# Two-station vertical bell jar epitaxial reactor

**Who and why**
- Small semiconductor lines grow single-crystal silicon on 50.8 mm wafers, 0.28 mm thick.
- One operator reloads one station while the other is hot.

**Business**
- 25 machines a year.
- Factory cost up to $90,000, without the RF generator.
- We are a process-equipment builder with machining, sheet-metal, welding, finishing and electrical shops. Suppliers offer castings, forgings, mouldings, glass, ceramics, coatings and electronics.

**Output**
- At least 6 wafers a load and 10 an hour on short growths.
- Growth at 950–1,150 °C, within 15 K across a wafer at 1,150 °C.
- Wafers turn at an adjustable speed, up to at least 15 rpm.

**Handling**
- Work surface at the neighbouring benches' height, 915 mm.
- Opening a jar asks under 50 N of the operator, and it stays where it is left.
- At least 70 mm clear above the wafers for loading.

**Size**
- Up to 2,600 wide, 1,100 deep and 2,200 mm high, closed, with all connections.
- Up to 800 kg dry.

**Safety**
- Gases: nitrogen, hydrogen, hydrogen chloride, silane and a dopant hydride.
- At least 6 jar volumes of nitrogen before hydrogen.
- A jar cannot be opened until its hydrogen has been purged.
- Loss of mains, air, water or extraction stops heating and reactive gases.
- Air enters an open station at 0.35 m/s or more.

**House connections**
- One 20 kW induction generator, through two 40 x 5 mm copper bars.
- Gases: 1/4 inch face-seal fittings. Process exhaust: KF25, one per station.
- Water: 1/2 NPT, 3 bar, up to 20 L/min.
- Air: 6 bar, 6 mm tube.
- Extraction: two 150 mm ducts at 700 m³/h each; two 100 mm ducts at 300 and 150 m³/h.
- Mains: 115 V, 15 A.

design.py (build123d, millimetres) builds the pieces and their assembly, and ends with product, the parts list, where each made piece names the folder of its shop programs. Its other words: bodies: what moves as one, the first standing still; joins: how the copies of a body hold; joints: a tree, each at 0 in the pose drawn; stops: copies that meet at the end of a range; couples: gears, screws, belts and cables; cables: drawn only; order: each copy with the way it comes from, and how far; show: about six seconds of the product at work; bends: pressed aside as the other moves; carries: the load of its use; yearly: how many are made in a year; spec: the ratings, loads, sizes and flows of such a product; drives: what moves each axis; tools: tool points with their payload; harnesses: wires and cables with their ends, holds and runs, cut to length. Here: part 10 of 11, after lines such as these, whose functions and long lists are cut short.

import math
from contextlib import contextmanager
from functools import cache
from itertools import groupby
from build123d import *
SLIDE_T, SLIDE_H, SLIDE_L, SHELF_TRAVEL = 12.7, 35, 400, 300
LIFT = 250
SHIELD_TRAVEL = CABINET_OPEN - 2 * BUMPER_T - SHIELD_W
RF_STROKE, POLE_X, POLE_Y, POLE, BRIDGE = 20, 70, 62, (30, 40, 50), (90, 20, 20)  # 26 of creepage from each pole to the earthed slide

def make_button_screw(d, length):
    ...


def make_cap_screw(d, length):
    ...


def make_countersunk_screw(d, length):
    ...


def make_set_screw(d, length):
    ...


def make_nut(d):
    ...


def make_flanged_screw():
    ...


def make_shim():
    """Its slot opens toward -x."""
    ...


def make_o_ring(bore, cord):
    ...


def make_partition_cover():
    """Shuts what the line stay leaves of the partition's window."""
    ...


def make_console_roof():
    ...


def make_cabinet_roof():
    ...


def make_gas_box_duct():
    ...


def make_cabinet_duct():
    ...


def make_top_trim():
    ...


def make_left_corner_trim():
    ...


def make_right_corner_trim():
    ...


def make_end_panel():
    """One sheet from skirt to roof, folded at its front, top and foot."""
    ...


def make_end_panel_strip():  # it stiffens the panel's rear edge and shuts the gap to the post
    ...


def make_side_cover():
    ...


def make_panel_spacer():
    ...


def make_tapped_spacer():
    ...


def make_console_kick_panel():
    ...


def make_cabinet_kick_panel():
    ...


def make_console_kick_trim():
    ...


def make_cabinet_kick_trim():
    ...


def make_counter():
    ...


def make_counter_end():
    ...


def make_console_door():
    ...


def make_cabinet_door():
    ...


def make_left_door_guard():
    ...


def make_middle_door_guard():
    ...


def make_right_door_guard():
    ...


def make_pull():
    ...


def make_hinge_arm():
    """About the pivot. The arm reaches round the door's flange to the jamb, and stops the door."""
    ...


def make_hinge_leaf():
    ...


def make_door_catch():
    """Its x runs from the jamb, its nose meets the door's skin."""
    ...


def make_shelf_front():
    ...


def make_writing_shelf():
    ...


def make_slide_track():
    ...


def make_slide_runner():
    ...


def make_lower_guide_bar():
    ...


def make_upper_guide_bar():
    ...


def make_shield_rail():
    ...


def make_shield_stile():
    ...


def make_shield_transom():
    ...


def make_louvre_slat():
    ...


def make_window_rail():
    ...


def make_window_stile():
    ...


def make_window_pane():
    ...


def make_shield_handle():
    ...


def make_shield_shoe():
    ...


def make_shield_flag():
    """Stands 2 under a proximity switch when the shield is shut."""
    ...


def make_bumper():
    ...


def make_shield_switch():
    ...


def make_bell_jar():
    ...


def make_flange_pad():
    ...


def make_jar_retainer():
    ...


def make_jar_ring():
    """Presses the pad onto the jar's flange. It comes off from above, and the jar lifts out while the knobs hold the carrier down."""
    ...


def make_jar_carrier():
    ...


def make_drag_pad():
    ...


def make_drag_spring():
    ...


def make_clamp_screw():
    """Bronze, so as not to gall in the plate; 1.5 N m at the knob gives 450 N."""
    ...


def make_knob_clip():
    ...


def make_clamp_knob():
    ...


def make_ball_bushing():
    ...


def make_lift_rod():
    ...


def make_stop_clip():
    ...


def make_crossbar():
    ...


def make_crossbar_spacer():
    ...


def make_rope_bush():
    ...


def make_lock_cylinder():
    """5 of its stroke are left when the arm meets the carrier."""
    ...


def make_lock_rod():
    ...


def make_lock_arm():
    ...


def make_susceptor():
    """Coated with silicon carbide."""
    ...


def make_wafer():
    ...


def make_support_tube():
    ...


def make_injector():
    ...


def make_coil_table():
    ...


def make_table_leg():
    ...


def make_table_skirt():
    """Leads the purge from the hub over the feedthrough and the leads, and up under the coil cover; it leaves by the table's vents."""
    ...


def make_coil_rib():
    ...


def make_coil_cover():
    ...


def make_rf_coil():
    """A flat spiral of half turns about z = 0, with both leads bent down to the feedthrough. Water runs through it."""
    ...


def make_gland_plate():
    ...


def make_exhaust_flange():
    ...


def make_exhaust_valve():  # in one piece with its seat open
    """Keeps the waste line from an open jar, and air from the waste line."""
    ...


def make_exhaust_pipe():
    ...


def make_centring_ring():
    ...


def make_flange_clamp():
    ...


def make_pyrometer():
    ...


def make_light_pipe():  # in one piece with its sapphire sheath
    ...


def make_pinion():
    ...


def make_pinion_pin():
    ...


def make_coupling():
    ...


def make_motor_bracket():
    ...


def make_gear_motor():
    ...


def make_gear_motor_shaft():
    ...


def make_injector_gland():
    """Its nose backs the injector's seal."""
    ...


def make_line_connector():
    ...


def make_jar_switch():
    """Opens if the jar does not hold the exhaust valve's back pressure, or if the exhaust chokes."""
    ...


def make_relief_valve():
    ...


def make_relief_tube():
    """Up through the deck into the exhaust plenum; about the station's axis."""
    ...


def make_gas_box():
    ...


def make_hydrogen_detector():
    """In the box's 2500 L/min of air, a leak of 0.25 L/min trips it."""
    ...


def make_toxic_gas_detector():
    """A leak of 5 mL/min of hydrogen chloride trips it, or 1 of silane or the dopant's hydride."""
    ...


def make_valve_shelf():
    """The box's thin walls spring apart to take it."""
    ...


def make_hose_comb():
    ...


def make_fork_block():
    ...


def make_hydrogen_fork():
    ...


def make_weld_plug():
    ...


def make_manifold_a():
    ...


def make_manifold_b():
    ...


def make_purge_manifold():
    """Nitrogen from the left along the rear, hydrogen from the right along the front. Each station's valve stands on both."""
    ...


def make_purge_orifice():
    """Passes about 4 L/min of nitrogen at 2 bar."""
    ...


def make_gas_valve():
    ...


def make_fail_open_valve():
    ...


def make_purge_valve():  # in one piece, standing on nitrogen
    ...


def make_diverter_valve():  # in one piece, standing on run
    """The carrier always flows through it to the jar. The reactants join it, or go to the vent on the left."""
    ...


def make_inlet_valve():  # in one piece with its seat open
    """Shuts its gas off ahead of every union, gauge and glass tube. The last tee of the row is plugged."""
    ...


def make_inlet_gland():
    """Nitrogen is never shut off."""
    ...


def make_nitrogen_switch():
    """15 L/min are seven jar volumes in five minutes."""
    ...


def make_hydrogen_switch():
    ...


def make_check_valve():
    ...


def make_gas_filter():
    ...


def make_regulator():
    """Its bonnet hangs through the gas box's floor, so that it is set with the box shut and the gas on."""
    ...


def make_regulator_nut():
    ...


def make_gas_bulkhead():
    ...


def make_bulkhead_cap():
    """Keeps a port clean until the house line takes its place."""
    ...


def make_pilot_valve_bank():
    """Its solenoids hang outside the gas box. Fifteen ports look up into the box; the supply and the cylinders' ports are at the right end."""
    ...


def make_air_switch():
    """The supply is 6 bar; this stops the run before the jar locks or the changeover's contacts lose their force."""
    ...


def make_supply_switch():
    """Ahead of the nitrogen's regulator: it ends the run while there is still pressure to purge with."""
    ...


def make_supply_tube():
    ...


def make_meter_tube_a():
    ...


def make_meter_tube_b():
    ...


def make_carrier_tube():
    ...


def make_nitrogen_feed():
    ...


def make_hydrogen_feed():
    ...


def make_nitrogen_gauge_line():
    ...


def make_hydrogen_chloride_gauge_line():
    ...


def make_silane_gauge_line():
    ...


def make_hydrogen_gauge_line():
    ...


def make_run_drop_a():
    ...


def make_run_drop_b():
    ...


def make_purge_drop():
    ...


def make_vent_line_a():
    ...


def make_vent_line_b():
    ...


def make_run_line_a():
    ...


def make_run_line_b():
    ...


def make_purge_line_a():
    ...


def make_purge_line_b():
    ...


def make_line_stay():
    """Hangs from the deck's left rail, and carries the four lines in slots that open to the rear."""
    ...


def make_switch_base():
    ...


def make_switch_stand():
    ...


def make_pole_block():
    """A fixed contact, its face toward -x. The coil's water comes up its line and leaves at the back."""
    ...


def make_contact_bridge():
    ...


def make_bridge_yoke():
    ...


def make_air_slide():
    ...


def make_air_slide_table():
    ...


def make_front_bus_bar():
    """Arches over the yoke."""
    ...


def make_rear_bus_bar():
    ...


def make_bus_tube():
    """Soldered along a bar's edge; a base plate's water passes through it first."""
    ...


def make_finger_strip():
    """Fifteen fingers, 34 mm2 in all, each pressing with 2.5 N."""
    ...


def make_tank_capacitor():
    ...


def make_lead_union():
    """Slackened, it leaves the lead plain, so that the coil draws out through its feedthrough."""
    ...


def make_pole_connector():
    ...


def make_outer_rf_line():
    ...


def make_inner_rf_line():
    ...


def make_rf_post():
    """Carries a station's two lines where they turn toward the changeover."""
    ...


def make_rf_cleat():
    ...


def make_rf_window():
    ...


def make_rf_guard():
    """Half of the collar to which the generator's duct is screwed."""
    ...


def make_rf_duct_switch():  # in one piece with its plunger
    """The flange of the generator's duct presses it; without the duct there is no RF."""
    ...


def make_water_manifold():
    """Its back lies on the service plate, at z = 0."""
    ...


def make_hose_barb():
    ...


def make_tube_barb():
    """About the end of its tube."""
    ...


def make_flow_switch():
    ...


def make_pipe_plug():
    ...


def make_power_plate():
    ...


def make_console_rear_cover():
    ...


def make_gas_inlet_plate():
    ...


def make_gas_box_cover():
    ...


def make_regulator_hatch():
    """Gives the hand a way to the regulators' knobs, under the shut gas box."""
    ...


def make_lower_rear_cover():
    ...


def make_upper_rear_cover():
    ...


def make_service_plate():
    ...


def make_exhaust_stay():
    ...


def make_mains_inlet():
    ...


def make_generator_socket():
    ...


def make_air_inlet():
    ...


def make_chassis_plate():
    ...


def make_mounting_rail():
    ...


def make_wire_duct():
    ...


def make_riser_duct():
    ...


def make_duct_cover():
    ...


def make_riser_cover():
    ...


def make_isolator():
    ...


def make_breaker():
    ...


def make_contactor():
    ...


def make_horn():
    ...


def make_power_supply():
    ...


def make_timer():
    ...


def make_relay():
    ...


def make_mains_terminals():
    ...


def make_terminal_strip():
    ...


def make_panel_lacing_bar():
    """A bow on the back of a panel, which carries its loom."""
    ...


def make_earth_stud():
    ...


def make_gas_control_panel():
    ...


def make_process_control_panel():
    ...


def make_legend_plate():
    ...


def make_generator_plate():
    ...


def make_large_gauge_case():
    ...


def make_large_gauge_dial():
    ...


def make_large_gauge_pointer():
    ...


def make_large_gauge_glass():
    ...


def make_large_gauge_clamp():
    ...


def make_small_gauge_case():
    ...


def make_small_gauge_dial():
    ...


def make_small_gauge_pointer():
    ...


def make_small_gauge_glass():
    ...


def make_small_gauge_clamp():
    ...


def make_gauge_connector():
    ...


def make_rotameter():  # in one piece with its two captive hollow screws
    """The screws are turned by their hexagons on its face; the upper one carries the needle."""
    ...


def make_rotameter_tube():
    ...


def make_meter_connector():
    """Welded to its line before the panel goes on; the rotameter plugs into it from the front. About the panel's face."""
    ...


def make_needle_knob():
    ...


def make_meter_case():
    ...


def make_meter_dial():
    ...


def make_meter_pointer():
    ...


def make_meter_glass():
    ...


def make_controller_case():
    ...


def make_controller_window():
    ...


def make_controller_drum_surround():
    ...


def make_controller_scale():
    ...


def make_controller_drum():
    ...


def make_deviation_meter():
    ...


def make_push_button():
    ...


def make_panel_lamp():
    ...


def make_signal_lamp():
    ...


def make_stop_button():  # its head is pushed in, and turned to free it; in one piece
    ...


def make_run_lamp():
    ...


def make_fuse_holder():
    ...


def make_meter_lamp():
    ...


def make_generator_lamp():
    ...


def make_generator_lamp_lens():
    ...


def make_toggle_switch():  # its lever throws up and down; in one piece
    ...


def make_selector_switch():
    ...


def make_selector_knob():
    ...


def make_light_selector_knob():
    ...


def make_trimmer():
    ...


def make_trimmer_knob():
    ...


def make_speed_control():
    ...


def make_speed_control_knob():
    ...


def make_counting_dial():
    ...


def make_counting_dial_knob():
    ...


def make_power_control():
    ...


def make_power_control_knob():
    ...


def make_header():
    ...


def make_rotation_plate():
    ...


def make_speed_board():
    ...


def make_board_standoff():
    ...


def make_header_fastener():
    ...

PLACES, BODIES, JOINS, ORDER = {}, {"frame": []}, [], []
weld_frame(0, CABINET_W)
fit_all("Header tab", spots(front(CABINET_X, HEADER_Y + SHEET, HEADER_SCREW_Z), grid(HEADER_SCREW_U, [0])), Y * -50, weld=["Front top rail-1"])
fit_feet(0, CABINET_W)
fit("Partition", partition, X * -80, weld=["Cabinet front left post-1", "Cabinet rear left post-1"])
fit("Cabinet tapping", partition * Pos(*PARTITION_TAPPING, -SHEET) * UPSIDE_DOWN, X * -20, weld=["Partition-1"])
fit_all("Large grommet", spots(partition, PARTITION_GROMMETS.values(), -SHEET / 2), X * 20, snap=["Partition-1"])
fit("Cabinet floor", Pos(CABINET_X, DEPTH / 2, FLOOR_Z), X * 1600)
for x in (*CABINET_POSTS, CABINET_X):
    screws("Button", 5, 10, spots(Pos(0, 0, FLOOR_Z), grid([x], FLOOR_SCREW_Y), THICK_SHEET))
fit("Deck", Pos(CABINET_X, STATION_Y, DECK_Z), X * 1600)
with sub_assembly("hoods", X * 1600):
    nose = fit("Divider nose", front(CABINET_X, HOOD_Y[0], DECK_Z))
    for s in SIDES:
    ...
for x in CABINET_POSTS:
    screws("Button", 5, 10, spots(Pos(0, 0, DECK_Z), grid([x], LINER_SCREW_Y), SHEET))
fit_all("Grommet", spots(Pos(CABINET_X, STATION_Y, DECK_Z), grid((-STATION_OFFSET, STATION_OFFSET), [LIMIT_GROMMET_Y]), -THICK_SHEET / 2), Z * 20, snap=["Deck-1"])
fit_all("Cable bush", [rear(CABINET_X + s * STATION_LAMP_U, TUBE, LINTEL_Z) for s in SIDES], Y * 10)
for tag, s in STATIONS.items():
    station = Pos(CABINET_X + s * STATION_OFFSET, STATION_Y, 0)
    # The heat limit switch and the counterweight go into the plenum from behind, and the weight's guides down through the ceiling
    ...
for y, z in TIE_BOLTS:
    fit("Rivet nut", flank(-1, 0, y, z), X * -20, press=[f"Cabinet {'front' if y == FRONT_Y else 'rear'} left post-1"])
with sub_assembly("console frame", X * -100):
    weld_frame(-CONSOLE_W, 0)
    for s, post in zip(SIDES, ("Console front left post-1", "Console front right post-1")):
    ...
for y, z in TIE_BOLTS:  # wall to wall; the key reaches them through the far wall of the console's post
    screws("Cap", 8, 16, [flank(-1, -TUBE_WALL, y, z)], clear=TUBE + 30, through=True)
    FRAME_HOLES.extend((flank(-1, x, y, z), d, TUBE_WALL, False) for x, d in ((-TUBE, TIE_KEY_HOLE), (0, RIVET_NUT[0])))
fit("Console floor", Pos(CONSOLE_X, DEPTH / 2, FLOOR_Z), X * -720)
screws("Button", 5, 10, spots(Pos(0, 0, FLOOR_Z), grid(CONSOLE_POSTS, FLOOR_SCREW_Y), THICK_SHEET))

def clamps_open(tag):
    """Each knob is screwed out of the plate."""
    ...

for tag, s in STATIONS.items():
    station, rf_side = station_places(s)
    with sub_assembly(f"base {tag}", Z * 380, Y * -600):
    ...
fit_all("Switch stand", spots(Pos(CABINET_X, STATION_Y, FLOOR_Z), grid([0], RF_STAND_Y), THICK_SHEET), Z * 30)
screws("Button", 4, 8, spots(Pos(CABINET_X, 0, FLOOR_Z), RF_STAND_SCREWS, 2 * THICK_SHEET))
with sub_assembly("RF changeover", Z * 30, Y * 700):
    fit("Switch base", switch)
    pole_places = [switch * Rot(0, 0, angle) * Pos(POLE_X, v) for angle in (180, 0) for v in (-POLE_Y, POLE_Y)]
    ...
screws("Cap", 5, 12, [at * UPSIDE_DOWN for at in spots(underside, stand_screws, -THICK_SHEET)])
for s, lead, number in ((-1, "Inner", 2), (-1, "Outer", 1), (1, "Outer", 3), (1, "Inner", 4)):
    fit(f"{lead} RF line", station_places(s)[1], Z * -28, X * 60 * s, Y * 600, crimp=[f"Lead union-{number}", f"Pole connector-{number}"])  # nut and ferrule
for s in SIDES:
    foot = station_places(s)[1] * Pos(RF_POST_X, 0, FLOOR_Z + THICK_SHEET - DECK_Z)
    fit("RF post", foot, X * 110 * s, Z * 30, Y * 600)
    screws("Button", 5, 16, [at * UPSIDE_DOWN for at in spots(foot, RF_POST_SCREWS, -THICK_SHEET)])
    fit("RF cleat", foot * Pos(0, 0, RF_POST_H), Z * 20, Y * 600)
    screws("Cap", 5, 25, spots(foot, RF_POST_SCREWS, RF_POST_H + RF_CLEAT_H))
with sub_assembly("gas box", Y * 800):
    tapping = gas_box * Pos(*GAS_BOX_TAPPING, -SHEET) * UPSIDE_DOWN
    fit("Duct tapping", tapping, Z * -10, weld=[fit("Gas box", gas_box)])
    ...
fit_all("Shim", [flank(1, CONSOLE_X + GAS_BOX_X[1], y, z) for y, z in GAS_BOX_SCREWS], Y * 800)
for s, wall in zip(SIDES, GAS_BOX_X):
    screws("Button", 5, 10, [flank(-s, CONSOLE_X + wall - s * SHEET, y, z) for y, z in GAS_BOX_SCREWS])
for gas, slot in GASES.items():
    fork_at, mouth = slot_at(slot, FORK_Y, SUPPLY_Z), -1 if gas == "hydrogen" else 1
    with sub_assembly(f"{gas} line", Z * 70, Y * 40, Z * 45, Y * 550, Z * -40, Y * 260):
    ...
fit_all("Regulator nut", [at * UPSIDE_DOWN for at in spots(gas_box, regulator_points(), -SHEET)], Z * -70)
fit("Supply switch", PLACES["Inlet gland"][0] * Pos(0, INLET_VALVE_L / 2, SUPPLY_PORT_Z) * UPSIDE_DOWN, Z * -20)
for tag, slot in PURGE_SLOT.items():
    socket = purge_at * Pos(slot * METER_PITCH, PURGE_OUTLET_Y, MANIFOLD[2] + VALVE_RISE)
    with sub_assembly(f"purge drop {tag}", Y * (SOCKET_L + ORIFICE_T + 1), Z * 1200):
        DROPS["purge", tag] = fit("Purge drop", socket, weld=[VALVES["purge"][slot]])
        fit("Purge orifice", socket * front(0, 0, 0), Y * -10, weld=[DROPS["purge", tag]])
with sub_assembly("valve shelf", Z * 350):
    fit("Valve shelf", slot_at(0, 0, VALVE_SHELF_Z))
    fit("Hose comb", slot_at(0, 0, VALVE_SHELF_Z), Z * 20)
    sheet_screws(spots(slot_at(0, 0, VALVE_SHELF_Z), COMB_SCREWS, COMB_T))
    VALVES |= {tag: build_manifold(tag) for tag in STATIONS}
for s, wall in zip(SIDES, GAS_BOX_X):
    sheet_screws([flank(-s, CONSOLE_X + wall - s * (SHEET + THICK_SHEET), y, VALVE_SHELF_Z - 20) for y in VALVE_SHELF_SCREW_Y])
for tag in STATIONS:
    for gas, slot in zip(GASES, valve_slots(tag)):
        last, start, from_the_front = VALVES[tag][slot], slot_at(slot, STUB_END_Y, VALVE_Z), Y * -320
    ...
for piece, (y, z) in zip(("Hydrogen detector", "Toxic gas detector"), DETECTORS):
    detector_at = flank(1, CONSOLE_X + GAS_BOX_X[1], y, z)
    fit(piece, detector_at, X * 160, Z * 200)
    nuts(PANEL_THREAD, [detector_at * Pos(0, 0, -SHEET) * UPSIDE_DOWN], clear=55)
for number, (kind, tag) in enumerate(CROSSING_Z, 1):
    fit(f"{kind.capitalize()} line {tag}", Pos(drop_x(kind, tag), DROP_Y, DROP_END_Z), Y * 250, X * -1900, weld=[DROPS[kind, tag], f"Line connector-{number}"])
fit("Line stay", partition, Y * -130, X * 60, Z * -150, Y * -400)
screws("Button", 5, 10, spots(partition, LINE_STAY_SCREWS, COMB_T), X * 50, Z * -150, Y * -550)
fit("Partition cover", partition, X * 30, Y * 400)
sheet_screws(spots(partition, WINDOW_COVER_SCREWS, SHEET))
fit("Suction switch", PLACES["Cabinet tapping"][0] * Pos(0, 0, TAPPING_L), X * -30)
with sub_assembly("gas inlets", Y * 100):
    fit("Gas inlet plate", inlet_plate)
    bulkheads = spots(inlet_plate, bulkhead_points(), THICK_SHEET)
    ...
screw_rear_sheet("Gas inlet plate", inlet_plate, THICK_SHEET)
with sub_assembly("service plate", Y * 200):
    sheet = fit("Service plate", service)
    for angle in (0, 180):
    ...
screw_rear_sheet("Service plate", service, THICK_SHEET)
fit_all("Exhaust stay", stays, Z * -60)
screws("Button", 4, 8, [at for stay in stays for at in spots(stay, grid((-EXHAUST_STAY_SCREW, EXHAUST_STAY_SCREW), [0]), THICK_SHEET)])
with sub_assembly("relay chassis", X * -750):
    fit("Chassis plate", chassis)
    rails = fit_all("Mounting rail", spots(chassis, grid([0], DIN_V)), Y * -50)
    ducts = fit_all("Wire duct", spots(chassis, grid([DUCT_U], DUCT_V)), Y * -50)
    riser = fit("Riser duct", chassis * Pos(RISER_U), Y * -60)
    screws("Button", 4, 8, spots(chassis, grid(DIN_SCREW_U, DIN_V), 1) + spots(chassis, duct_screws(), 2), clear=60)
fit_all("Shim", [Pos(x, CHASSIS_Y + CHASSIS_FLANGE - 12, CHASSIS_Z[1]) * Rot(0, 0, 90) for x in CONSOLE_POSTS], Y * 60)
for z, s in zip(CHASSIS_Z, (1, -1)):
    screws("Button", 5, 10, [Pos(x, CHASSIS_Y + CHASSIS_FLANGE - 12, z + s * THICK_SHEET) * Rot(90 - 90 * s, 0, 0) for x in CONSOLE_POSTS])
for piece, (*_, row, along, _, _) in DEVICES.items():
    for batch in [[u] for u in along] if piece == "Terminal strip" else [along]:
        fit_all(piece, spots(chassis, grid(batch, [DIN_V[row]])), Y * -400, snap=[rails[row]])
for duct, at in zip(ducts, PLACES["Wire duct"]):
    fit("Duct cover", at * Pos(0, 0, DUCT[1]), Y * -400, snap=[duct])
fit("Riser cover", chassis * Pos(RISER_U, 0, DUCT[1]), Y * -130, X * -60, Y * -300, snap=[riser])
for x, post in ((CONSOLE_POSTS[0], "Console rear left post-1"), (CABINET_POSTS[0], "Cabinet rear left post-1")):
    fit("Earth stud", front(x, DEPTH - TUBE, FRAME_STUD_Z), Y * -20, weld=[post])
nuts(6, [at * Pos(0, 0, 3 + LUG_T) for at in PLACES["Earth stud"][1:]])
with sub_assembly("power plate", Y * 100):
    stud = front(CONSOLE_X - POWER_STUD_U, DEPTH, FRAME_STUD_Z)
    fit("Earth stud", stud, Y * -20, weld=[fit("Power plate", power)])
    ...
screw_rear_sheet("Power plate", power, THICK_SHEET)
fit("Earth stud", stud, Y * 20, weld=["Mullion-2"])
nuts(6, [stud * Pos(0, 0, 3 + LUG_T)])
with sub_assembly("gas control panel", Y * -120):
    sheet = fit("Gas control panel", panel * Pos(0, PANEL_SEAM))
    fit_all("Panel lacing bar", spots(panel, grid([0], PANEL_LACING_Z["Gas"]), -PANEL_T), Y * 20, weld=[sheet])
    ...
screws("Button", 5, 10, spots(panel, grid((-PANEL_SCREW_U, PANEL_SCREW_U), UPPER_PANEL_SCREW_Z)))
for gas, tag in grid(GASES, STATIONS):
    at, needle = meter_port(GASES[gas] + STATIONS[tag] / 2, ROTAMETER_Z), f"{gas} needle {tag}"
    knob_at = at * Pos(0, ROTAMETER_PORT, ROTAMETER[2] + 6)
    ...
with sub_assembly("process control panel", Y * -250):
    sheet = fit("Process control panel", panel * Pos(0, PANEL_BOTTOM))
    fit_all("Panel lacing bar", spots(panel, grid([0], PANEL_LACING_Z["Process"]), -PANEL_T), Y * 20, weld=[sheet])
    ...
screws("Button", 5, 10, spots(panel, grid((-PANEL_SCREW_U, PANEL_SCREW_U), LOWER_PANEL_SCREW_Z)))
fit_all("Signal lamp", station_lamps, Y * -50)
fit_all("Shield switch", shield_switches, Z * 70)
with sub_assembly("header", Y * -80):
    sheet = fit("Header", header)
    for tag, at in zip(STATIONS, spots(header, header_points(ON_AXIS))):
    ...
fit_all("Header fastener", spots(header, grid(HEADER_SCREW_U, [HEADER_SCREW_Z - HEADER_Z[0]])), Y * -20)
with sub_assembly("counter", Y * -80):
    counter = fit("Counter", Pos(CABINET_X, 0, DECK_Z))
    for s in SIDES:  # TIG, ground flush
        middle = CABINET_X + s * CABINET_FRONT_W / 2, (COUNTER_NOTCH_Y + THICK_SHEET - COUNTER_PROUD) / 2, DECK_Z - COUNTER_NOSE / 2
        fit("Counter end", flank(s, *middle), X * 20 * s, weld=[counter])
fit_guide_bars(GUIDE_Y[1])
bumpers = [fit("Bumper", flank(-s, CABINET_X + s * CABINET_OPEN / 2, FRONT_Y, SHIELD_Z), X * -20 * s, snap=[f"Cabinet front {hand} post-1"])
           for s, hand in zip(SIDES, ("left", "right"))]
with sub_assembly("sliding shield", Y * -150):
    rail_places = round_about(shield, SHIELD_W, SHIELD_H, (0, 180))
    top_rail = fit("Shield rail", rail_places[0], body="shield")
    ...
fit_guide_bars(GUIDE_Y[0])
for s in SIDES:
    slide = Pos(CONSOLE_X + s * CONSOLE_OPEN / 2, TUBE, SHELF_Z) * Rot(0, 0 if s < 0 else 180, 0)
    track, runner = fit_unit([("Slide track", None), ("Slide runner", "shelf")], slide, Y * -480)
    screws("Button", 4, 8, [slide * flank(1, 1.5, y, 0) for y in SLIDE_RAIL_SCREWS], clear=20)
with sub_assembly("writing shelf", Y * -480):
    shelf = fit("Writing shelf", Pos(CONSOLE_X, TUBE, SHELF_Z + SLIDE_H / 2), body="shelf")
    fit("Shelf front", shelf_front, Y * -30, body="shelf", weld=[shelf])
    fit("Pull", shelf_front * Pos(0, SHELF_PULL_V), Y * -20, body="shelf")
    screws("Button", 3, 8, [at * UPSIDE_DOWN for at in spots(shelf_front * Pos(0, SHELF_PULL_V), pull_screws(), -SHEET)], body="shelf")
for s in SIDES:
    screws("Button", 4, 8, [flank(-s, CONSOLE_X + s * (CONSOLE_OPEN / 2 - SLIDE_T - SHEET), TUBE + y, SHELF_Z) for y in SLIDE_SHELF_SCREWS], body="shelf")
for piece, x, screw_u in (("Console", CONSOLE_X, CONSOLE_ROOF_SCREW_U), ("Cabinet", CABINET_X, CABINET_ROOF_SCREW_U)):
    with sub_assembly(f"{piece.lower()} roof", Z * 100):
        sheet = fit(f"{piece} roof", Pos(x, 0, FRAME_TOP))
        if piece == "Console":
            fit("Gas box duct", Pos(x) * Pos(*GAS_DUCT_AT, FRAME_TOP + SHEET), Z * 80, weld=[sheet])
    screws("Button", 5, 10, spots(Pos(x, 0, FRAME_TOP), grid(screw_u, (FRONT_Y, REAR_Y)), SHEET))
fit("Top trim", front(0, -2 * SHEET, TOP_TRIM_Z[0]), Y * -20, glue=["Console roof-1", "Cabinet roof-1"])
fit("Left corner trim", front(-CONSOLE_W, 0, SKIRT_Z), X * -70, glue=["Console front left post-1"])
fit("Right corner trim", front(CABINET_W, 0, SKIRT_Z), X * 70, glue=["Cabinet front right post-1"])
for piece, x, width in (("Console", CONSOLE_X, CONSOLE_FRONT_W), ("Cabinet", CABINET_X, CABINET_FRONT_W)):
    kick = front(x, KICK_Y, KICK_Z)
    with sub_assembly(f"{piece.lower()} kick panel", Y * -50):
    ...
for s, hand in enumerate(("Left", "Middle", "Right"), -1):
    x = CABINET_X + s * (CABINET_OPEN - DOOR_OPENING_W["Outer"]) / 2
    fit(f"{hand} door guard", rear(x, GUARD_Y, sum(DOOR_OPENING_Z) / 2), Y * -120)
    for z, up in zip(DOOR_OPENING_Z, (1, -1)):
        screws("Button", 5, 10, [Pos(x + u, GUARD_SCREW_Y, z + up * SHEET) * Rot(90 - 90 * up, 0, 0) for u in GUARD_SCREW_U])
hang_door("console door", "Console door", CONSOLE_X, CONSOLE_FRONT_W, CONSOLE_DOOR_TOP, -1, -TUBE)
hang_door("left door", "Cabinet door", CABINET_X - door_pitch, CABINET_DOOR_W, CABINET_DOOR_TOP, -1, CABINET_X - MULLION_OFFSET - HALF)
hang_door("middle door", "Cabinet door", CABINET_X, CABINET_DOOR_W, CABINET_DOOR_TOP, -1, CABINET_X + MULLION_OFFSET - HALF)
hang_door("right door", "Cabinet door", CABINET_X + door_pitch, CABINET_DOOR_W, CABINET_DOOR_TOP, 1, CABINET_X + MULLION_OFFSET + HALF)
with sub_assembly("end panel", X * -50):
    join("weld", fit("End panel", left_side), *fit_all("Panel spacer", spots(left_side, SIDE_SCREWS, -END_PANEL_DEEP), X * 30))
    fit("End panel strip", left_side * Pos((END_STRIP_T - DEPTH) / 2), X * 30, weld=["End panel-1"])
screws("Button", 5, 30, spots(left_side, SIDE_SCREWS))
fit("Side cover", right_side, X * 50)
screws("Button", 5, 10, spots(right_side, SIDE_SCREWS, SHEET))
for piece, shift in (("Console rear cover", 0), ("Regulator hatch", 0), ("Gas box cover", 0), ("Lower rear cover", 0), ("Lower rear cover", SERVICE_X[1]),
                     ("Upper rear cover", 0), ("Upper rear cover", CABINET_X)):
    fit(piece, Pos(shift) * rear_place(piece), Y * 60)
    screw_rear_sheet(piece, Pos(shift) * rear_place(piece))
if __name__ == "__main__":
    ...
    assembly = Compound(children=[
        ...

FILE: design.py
        *[at * make_pinion() for at in PLACES["Pinion"]],  # Pinion
        *[at * make_pinion_pin() for at in PLACES["Pinion pin"]],  # Pinion pin
        *[at * make_o_ring(92, 2.5) for at in PLACES["O-ring 92x2.5"]],  # O-ring 92x2.5
        *[at * make_o_ring(7.5, 2.5) for at in PLACES["O-ring 7.5x2.5"]],  # O-ring 7.5x2.5
        *[at * make_o_ring(20, 2) for at in PLACES["O-ring 20x2"]],  # O-ring 20x2
        *[at * make_injector_gland() for at in PLACES["Injector gland"]],  # Injector gland
        *[at * make_line_connector() for at in PLACES["Line connector"]],  # Line connector
        *[at * make_cap_screw(4, 25) for at in PLACES["Cap screw M4x25"]],  # Cap screw M4x25
        *[at * make_gear_motor() for at in PLACES["Gear motor"]],  # Gear motor
        *[at * make_gear_motor_shaft() for at in PLACES["Gear motor shaft"]],  # Gear motor shaft
        *[at * make_motor_bracket() for at in PLACES["Motor bracket"]],  # Motor bracket
        *[at * make_coupling() for at in PLACES["Coupling"]],  # Coupling
        *[at * make_set_screw(4, 5) for at in PLACES["Set screw M4x5"]],  # Set screw M4x5
        *[at * make_countersunk_screw(5, 16) for at in PLACES["Countersunk screw M5x16"]],  # Countersunk screw M5x16
        *[at * make_button_screw(5, 16) for at in PLACES["Button screw M5x16"]],  # Button screw M5x16
        *[at * make_coil_table() for at in PLACES["Coil table"]],  # Coil table
        *[at * make_table_leg() for at in PLACES["Table leg"]],  # Table leg
        *[at * make_table_skirt() for at in PLACES["Table skirt"]],  # Table skirt
        *[at * make_coil_rib() for at in PLACES["Coil rib"]],  # Coil rib
        *[at * make_rf_coil() for at in PLACES["RF coil"]],  # RF coil
        *[at * make_o_ring(6, 2) for at in PLACES["O-ring 6x2"]],  # O-ring 6x2
        *[at * make_gland_plate() for at in PLACES["Gland plate"]],  # Gland plate
        *[at * make_cap_screw(5, 25) for at in PLACES["Cap screw M5x25"]],  # Cap screw M5x25
        *[at * make_lead_union() for at in PLACES["Lead union"]],  # Lead union
        *[at * make_cap_screw(3, 12) for at in PLACES["Cap screw M3x12"]],  # Cap screw M3x12
        *[at * make_o_ring(16, 2) for at in PLACES["O-ring 16x2"]],  # O-ring 16x2
        *[at * make_pyrometer() for at in PLACES["Pyrometer"]],  # Pyrometer
        *[at * make_light_pipe() for at in PLACES["Light pipe"]],  # Light pipe
        *[at * make_coil_cover() for at in PLACES["Coil cover"]],  # Coil cover
        *[at * make_support_tube() for at in PLACES["Support tube"]],  # Support tube
        *[at * make_injector() for at in PLACES["Injector"]],  # Injector
        *[at * make_susceptor() for at in PLACES["Susceptor"]],  # Susceptor
        *[at * make_wafer() for at in PLACES["Wafer"]],  # Wafer
        *[at * make_o_ring(215.3, 5.33) for at in PLACES["O-ring 215.3x5.33"]],  # O-ring 215.3x5.33
        *[at * make_jar_carrier() for at in PLACES["Jar carrier"]],  # Jar carrier
        *[at * make_ball_bushing() for at in PLACES["Ball bushing"]],  # Ball bushing
        *[at * make_cap_screw(4, 16) for at in PLACES["Cap screw M4x16"]],  # Cap screw M4x16
        *[at * make_jar_retainer() for at in PLACES["Jar retainer"]],  # Jar retainer
        *[at * make_countersunk_screw(3, 8) for at in PLACES["Countersunk screw M3x8"]],  # Countersunk screw M3x8
        *[at * make_crossbar_spacer() for at in PLACES["Crossbar spacer"]],  # Crossbar spacer
        *[at * make_crossbar() for at in PLACES["Crossbar"]],  # Crossbar
        *[at * make_rope_bush() for at in PLACES["Rope bush"]],  # Rope bush
        *[at * make_cap_screw(6, 55) for at in PLACES["Cap screw M6x55"]],  # Cap screw M6x55
        *[at * make_lift_rod() for at in PLACES["Lift rod"]],  # Lift rod
        *[at * make_set_screw(5, 8) for at in PLACES["Set screw M5x8"]],  # Set screw M5x8
        *[at * make_stop_clip() for at in PLACES["Stop clip"]],  # Stop clip
        *[at * make_drag_pad() for at in PLACES["Drag pad"]],  # Drag pad
        *[at * make_drag_spring() for at in PLACES["Drag spring"]],  # Drag spring
        *[at * make_set_screw(6, 8) for at in PLACES["Set screw M6x8"]],  # Set screw M6x8
        *[at * make_clamp_screw() for at in PLACES["Clamp screw"]],  # Clamp screw
        *[at * make_clamp_knob() for at in PLACES["Clamp knob"]],  # Clamp knob
        *[at * make_knob_clip() for at in PLACES["Knob clip"]],  # Knob clip
        *[at * make_lock_cylinder() for at in PLACES["Lock cylinder"]],  # Lock cylinder
        *[at * make_lock_rod() for at in PLACES["Lock rod"]],  # Lock rod
        *[at * make_cap_screw(6, 100) for at in PLACES["Cap screw M6x100"]],  # Cap screw M6x100
        *[at * make_lock_arm() for at in PLACES["Lock arm"]],  # Lock arm
        *[at * make_button_screw(8, 16) for at in PLACES["Button screw M8x16"]],  # Button screw M8x16
        *[at * make_bell_jar() for at in PLACES["Bell jar"]],  # Bell jar
        *[at * make_flange_pad() for at in PLACES["Flange pad"]],  # Flange pad
        *[at * make_jar_ring() for at in PLACES["Jar ring"]],  # Jar ring
        *[at * make_countersunk_screw(4, 10) for at in PLACES["Countersunk screw M4x10"]],  # Countersunk screw M4x10
        *[at * make_jar_switch() for at in PLACES["Jar switch"]],  # Jar switch
        *[at * make_relief_valve() for at in PLACES["Relief valve"]],  # Relief valve
        *[at * make_relief_tube() for at in PLACES["Relief tube"]],  # Relief tube
        *[at * make_centring_ring() for at in PLACES["Centring ring"]],  # Centring ring
        *[at * make_exhaust_pipe() for at in PLACES["Exhaust pipe"]],  # Exhaust pipe
        *[at * make_exhaust_flange() for at in PLACES["Exhaust flange"]],  # Exhaust flange
        *[at * make_exhaust_valve() for at in PLACES["Exhaust valve"]],  # Exhaust valve
        *[at * make_flange_clamp() for at in PLACES["Flange clamp"]],  # Flange clamp
        *[at * make_switch_stand() for at in PLACES["Switch stand"]],  # Switch stand
        *[at * make_button_screw(4, 8) for at in PLACES["Button screw M4x8"]],  # Button screw M4x8
        PLACES["Switch base"][0] * make_switch_base(),  # Switch base-1
        *[at * make_pole_block() for at in PLACES["Pole block"]],  # Pole block
        *[at * make_hose_barb() for at in PLACES["Hose barb"]],  # Hose barb
        *[at * make_pole_connector() for at in PLACES["Pole connector"]],  # Pole connector
        PLACES["Air slide"][0] * make_air_slide(),  # Air slide-1
        PLACES["Air slide table"][0] * make_air_slide_table(),  # Air slide table-1
        PLACES["Bridge yoke"][0] * make_bridge_yoke(),  # Bridge yoke-1
        *[at * make_contact_bridge() for at in PLACES["Contact bridge"]],  # Contact bridge
        PLACES["Rear bus bar"][0] * make_rear_bus_bar(),  # Rear bus bar-1
        *[at * make_finger_strip() for at in PLACES["Finger strip"]],  # Finger strip
        *[at * make_bus_tube() for at in PLACES["Bus tube"]],  # Bus tube
        *[at * make_tube_barb() for at in PLACES["Tube barb"]],  # Tube barb
        PLACES["Front bus bar"][0] * make_front_bus_bar(),  # Front bus bar-1
        *[at * make_tank_capacitor() for at in PLACES["Tank capacitor"]],  # Tank capacitor
        *[at * make_flanged_screw() for at in PLACES["Flanged screw"]],  # Flanged screw
        *[at * make_inner_rf_line() for at in PLACES["Inner RF line"]],  # Inner RF line
        *[at * make_outer_rf_line() for at in PLACES["Outer RF line"]],  # Outer RF line
        *[at * make_rf_post() for at in PLACES["RF post"]],  # RF post
        *[at * make_rf_cleat() for at in PLACES["RF cleat"]],  # RF cleat
        PLACES["Gas box"][0] * make_gas_box(),  # Gas box-1
        PLACES["Pilot valve bank"][0] * make_pilot_valve_bank(),  # Pilot valve bank-1
        PLACES["Air switch"][0] * make_air_switch(),  # Air switch-1
        PLACES["Purge manifold"][0] * make_purge_manifold(),  # Purge manifold-1
        *[at * make_weld_plug() for at in PLACES["Weld plug"]],  # Weld plug
        *[at * make_purge_valve() for at in PLACES["Purge valve"]],  # Purge valve
        *[at * make_shim() for at in PLACES["Shim"]],  # Shim
        *[at * make_fork_block() for at in PLACES["Fork block"]],  # Fork block
        PLACES["Nitrogen feed"][0] * make_nitrogen_feed(),  # Nitrogen feed-1
        PLACES["Nitrogen gauge line"][0] * make_nitrogen_gauge_line(),  # Nitrogen gauge line-1
        *[at * make_meter_connector() for at in PLACES["Meter connector"]],  # Meter connector
        *[at * make_supply_tube() for at in PLACES["Supply tube"]],  # Supply tube
        *[at * make_check_valve() for at in PLACES["Check valve"]],  # Check valve
        *[at * make_regulator() for at in PLACES["Regulator"]],  # Regulator
        *[at * make_gas_filter() for at in PLACES["Gas filter"]],  # Gas filter
        PLACES["Inlet gland"][0] * make_inlet_gland(),  # Inlet gland-1
        PLACES["Hydrogen chloride gauge line"][0] * make_hydrogen_chloride_gauge_line(),  # Hydrogen chloride gauge line-1
        *[at * make_inlet_valve() for at in PLACES["Inlet valve"]],  # Inlet valve
        PLACES["Silane gauge line"][0] * make_silane_gauge_line(),  # Silane gauge line-1
        PLACES["Hydrogen fork"][0] * make_hydrogen_fork(),  # Hydrogen fork-1
        PLACES["Hydrogen feed"][0] * make_hydrogen_feed(),  # Hydrogen feed-1
        PLACES["Hydrogen gauge line"][0] * make_hydrogen_gauge_line(),  # Hydrogen gauge line-1
        *[at * make_regulator_nut() for at in PLACES["Regulator nut"]],  # Regulator nut
        PLACES["Supply switch"][0] * make_supply_switch(),  # Supply switch-1
        *[at * make_purge_drop() for at in PLACES["Purge drop"]],  # Purge drop

        *[at * make_purge_orifice() for at in PLACES["Purge orifice"]],  # Purge orifice
        PLACES["Valve shelf"][0] * make_valve_shelf(),  # Valve shelf-1
        PLACES["Hose comb"][0] * make_hose_comb(),  # Hose comb-1
        PLACES["Manifold A"][0] * make_manifold_a(),  # Manifold A-1
        *[at * make_diverter_valve() for at in PLACES["Diverter valve"]],  # Diverter valve
        *[at * make_fail_open_valve() for at in PLACES["Fail-open valve"]],  # Fail-open valve
        *[at * make_gas_valve() for at in PLACES["Gas valve"]],  # Gas valve
        PLACES["Manifold B"][0] * make_manifold_b(),  # Manifold B-1
        *[at * make_nitrogen_switch() for at in PLACES["Nitrogen switch"]],  # Nitrogen switch
        *[at * make_meter_tube_a() for at in PLACES["Meter tube A"]],  # Meter tube A
        *[at * make_hydrogen_switch() for at in PLACES["Hydrogen switch"]],  # Hydrogen switch
        PLACES["Run drop A"][0] * make_run_drop_a(),  # Run drop A-1
        PLACES["Vent line A"][0] * make_vent_line_a(),  # Vent line A-1
        *[at * make_carrier_tube() for at in PLACES["Carrier tube"]],  # Carrier tube
        *[at * make_meter_tube_b() for at in PLACES["Meter tube B"]],  # Meter tube B
        PLACES["Run drop B"][0] * make_run_drop_b(),  # Run drop B-1
        PLACES["Vent line B"][0] * make_vent_line_b(),  # Vent line B-1
        PLACES["Hydrogen detector"][0] * make_hydrogen_detector(),  # Hydrogen detector-1
        PLACES["Toxic gas detector"][0] * make_toxic_gas_detector(),  # Toxic gas detector-1
        PLACES["Run line A"][0] * make_run_line_a(),  # Run line A-1
        PLACES["Purge line A"][0] * make_purge_line_a(),  # Purge line A-1
        PLACES["Run line B"][0] * make_run_line_b(),  # Run line B-1
        PLACES["Purge line B"][0] * make_purge_line_b(),  # Purge line B-1
        PLACES["Line stay"][0] * make_line_stay(),  # Line stay-1
        PLACES["Partition cover"][0] * make_partition_cover(),  # Partition cover-1
        PLACES["Gas inlet plate"][0] * make_gas_inlet_plate(),  # Gas inlet plate-1
        *[at * make_gas_bulkhead() for at in PLACES["Gas bulkhead"]],  # Gas bulkhead
        *[at * make_bulkhead_cap() for at in PLACES["Bulkhead cap"]],  # Bulkhead cap
        PLACES["Service plate"][0] * make_service_plate(),  # Service plate-1
        *[at * make_rf_guard() for at in PLACES["RF guard"]],  # RF guard
        *[at * make_earth_stud() for at in PLACES["Earth stud"]],  # Earth stud
        PLACES["Cabinet duct"][0] * make_cabinet_duct(),  # Cabinet duct-1
        PLACES["RF window"][0] * make_rf_window(),  # RF window-1
        *[at * make_button_screw(5, 12) for at in PLACES["Button screw M5x12"]],  # Button screw M5x12
        PLACES["RF duct switch"][0] * make_rf_duct_switch(),  # RF duct switch-1
        *[at * make_water_manifold() for at in PLACES["Water manifold"]],  # Water manifold
        *[at * make_pipe_plug() for at in PLACES["Pipe plug"]],  # Pipe plug
        *[at * make_flow_switch() for at in PLACES["Flow switch"]],  # Flow switch
        *[at * make_exhaust_stay() for at in PLACES["Exhaust stay"]],  # Exhaust stay
        PLACES["Chassis plate"][0] * make_chassis_plate(),  # Chassis plate-1
        *[at * make_mounting_rail() for at in PLACES["Mounting rail"]],  # Mounting rail
        *[at * make_wire_duct() for at in PLACES["Wire duct"]],  # Wire duct
        PLACES["Riser duct"][0] * make_riser_duct(),  # Riser duct-1
        PLACES["Mains terminals"][0] * make_mains_terminals(),  # Mains terminals-1
        PLACES["Isolator"][0] * make_isolator(),  # Isolator-1
        *[at * make_breaker() for at in PLACES["Breaker"]],  # Breaker
        PLACES["Power supply"][0] * make_power_supply(),  # Power supply-1
        PLACES["Contactor"][0] * make_contactor(),  # Contactor-1
        *[at * make_timer() for at in PLACES["Timer"]],  # Timer
        *[at * make_relay() for at in PLACES["Relay"]],  # Relay
        PLACES["Horn"][0] * make_horn(),  # Horn-1
        *[at * make_terminal_strip() for at in PLACES["Terminal strip"]],  # Terminal strip
        *[at * make_duct_cover() for at in PLACES["Duct cover"]],  # Duct cover
        PLACES["Riser cover"][0] * make_riser_cover(),  # Riser cover-1
        PLACES["Power plate"][0] * make_power_plate(),  # Power plate-1
        PLACES["Mains inlet"][0] * make_mains_inlet(),  # Mains inlet-1
        *[at * make_nut(4) for at in PLACES["Nut M4"]],  # Nut M4
        PLACES["Generator socket"][0] * make_generator_socket(),  # Generator socket-1
        PLACES["Air inlet"][0] * make_air_inlet(),  # Air inlet-1
        PLACES["Gas control panel"][0] * make_gas_control_panel(),  # Gas control panel-1
        *[at * make_panel_lacing_bar() for at in PLACES["Panel lacing bar"]],  # Panel lacing bar
        *[at * make_legend_plate() for at in PLACES["Legend plate"]],  # Legend plate
        *[at * make_large_gauge_case() for at in PLACES["Large gauge case"]],  # Large gauge case
        *[at * make_large_gauge_dial() for at in PLACES["Large gauge dial"]],  # Large gauge dial
        *[at * make_large_gauge_pointer() for at in PLACES["Large gauge pointer"]],  # Large gauge pointer
        *[at * make_large_gauge_glass() for at in PLACES["Large gauge glass"]],  # Large gauge glass
        *[at * make_large_gauge_clamp() for at in PLACES["Large gauge clamp"]],  # Large gauge clamp
        *[at * make_gauge_connector() for at in PLACES["Gauge connector"]],  # Gauge connector
        *[at * make_small_gauge_case() for at in PLACES["Small gauge case"]],  # Small gauge case
        *[at * make_small_gauge_dial() for at in PLACES["Small gauge dial"]],  # Small gauge dial
        *[at * make_small_gauge_pointer() for at in PLACES["Small gauge pointer"]],  # Small gauge pointer
        *[at * make_small_gauge_glass() for at in PLACES["Small gauge glass"]],  # Small gauge glass
        *[at * make_small_gauge_clamp() for at in PLACES["Small gauge clamp"]],  # Small gauge clamp
        *[at * make_selector_switch() for at in PLACES["Selector switch"]],  # Selector switch
        *[at * make_selector_knob() for at in PLACES["Selector knob"]],  # Selector knob
        *[at * make_light_selector_knob() for at in PLACES["Light selector knob"]],  # Light selector knob
        *[at * make_toggle_switch() for at in PLACES["Toggle switch"]],  # Toggle switch
        *[at * make_rotameter() for at in PLACES["Rotameter"]],  # Rotameter
        *[at * make_rotameter_tube() for at in PLACES["Rotameter tube"]],  # Rotameter tube
        *[at * make_needle_knob() for at in PLACES["Needle knob"]],  # Needle knob
        PLACES["Process control panel"][0] * make_process_control_panel(),  # Process control panel-1
        *[at * make_push_button() for at in PLACES["Push button"]],  # Push button
        *[at * make_panel_lamp() for at in PLACES["Panel lamp"]],  # Panel lamp
        *[at * make_signal_lamp() for at in PLACES["Signal lamp"]],  # Signal lamp
        PLACES["Stop button"][0] * make_stop_button(),  # Stop button-1
        *[at * make_meter_lamp() for at in PLACES["Meter lamp"]],  # Meter lamp
        *[at * make_meter_case() for at in PLACES["Meter case"]],  # Meter case
        *[at * make_meter_dial() for at in PLACES["Meter dial"]],  # Meter dial
        *[at * make_meter_pointer() for at in PLACES["Meter pointer"]],  # Meter pointer
        *[at * make_meter_glass() for at in PLACES["Meter glass"]],  # Meter glass
        *[at * make_trimmer() for at in PLACES["Trimmer"]],  # Trimmer
        *[at * make_trimmer_knob() for at in PLACES["Trimmer knob"]],  # Trimmer knob
        *[at * make_counting_dial() for at in PLACES["Counting dial"]],  # Counting dial
        *[at * make_counting_dial_knob() for at in PLACES["Counting dial knob"]],  # Counting dial knob
        PLACES["Generator plate"][0] * make_generator_plate(),  # Generator plate-1
        *[at * make_generator_lamp() for at in PLACES["Generator lamp"]],  # Generator lamp
        *[at * make_generator_lamp_lens() for at in PLACES["Generator lamp lens"]],  # Generator lamp lens
        PLACES["Power control"][0] * make_power_control(),  # Power control-1
        PLACES["Power control knob"][0] * make_power_control_knob(),  # Power control knob-1
        PLACES["Deviation meter"][0] * make_deviation_meter(),  # Deviation meter-1
        PLACES["Controller case"][0] * make_controller_case(),  # Controller case-1
        PLACES["Controller window"][0] * make_controller_window(),  # Controller window-1
        PLACES["Controller drum surround"][0] * make_controller_drum_surround(),  # Controller drum surround-1
        PLACES["Controller scale"][0] * make_controller_scale(),  # Controller scale-1
        PLACES["Controller drum"][0] * make_controller_drum(),  # Controller drum-1
        *[at * make_shield_switch() for at in PLACES["Shield switch"]],  # Shield switch
        PLACES["Header"][0] * make_header(),  # Header-1
        *[at * make_board_standoff() for at in PLACES["Board standoff"]],  # Board standoff
        *[at * make_rotation_plate() for at in PLACES["Rotation plate"]],  # Rotation plate
        *[at * make_speed_control() for at in PLACES["Speed control"]],  # Speed control
        *[at * make_speed_control_knob() for at in PLACES["Speed control knob"]],  # Speed control knob
        *[at * make_run_lamp() for at in PLACES["Run lamp"]],  # Run lamp
        *[at * make_fuse_holder() for at in PLACES["Fuse holder"]],  # Fuse holder
        *[at * make_speed_board() for at in PLACES["Speed board"]],  # Speed board
        *[at * make_button_screw(3, 6) for at in PLACES["Button screw M3x6"]],  # Button screw M3x6
        *[at * make_header_fastener() for at in PLACES["Header fastener"]],  # Header fastener
        PLACES["Counter"][0] * make_counter(),  # Counter-1
        *[at * make_counter_end() for at in PLACES["Counter end"]],  # Counter end
        *[at * make_lower_guide_bar() for at in PLACES["Lower guide bar"]],  # Lower guide bar
        *[at * make_countersunk_screw(4, 20) for at in PLACES["Countersunk screw M4x20"]],  # Countersunk screw M4x20
        *[at * make_upper_guide_bar() for at in PLACES["Upper guide bar"]],  # Upper guide bar
        *[at * make_bumper() for at in PLACES["Bumper"]],  # Bumper
        *[at * make_shield_rail() for at in PLACES["Shield rail"]],  # Shield rail
        *[at * make_shield_stile() for at in PLACES["Shield stile"]],  # Shield stile
        *[at * make_shield_transom() for at in PLACES["Shield transom"]],  # Shield transom
        *[at * make_louvre_slat() for at in PLACES["Louvre slat"]],  # Louvre slat
        PLACES["Window pane"][0] * make_window_pane(),  # Window pane-1
        *[at * make_window_rail() for at in PLACES["Window rail"]],  # Window rail
        *[at * make_button_screw(4, 20) for at in PLACES["Button screw M4x20"]],  # Button screw M4x20
        *[at * make_window_stile() for at in PLACES["Window stile"]],  # Window stile
        *[at * make_shield_handle() for at in PLACES["Shield handle"]],  # Shield handle
        *[at * make_button_screw(4, 35) for at in PLACES["Button screw M4x35"]],  # Button screw M4x35
        *[at * make_shield_shoe() for at in PLACES["Shield shoe"]],  # Shield shoe
        *[at * make_button_screw(4, 12) for at in PLACES["Button screw M4x12"]],  # Button screw M4x12
        *[at * make_shield_flag() for at in PLACES["Shield flag"]],  # Shield flag
        *[at * make_countersunk_screw(4, 12) for at in PLACES["Countersunk screw M4x12"]],  # Countersunk screw M4x12
        *[at * make_slide_track() for at in PLACES["Slide track"]],  # Slide track
        *[at * make_slide_runner() for at in PLACES["Slide runner"]],  # Slide runner
        PLACES["Writing shelf"][0] * make_writing_shelf(),  # Writing shelf-1
        PLACES["Shelf front"][0] * make_shelf_front(),  # Shelf front-1
        *[at * make_pull() for at in PLACES["Pull"]],  # Pull
        *[at * make_button_screw(3, 8) for at in PLACES["Button screw M3x8"]],  # Button screw M3x8
        PLACES["Console roof"][0] * make_console_roof(),  # Console roof-1
        PLACES["Gas box duct"][0] * make_gas_box_duct(),  # Gas box duct-1
        PLACES["Cabinet roof"][0] * make_cabinet_roof(),  # Cabinet roof-1
        PLACES["Top trim"][0] * make_top_trim(),  # Top trim-1
        PLACES["Left corner trim"][0] * make_left_corner_trim(),  # Left corner trim-1
        PLACES["Right corner trim"][0] * make_right_corner_trim(),  # Right corner trim-1
        PLACES["Console kick panel"][0] * make_console_kick_panel(),  # Console kick panel-1
        *[at * make_tapped_spacer() for at in PLACES["Tapped spacer"]],  # Tapped spacer
        *[at * make_console_kick_trim() for at in PLACES["Console kick trim"]],  # Console kick trim
        *[at * make_cap_screw(5, 60) for at in PLACES["Cap screw M5x60"]],  # Cap screw M5x60
        PLACES["Cabinet kick panel"][0] * make_cabinet_kick_panel(),  # Cabinet kick panel-1
        *[at * make_panel_spacer() for at in PLACES["Panel spacer"]],  # Panel spacer
        *[at * make_cabinet_kick_trim() for at in PLACES["Cabinet kick trim"]],  # Cabinet kick trim
        *[at * make_button_screw(5, 30) for at in PLACES["Button screw M5x30"]],  # Button screw M5x30
        PLACES["Left door guard"][0] * make_left_door_guard(),  # Left door guard-1
        PLACES["Middle door guard"][0] * make_middle_door_guard(),  # Middle door guard-1
        PLACES["Right door guard"][0] * make_right_door_guard(),  # Right door guard-1
        *[at * make_door_catch() for at in PLACES["Door catch"]],  # Door catch
        PLACES["Console door"][0] * make_console_door(),  # Console door-1
        *[at * make_hinge_arm() for at in PLACES["Hinge arm"]],  # Hinge arm
        *[at * make_hinge_leaf() for at in PLACES["Hinge leaf"]],  # Hinge leaf
        *[at * make_cabinet_door() for at in PLACES["Cabinet door"]],  # Cabinet door
        PLACES["End panel"][0] * make_end_panel(),  # End panel-1
        PLACES["End panel strip"][0] * make_end_panel_strip(),  # End panel strip-1
        PLACES["Side cover"][0] * make_side_cover(),  # Side cover-1
        PLACES["Console rear cover"][0] * make_console_rear_cover(),  # Console rear cover-1
        PLACES["Regulator hatch"][0] * make_regulator_hatch(),  # Regulator hatch-1
        PLACES["Gas box cover"][0] * make_gas_box_cover(),  # Gas box cover-1
        *[at * make_lower_rear_cover() for at in PLACES["Lower rear cover"]],  # Lower rear cover
        *[at * make_upper_rear_cover() for at in PLACES["Upper rear cover"]],  # Upper rear cover
    ])


SHOW = [
    {"light": True, "seconds": 0.2},
    {"move": {**clamps_open("A"), "susceptor B": 120}, "seconds": 1},
    {"move": {"jar A": LIFT, "susceptor B": 240, "shelf": SHELF_TRAVEL}, "seconds": 1},
    {"move": {"jar A": 0, "susceptor B": 360, "shelf": 0}, "seconds": 1},
    {"move": dict.fromkeys(clamps_open("A"), 0), "seconds": 1},
    {"move": {"shield": -SHIELD_TRAVEL, "changeover": -RF_STROKE, "set point": 60}, "seconds": 1},
    {"move": {"susceptor A": 240}, "seconds": 2, "steady": True},
]
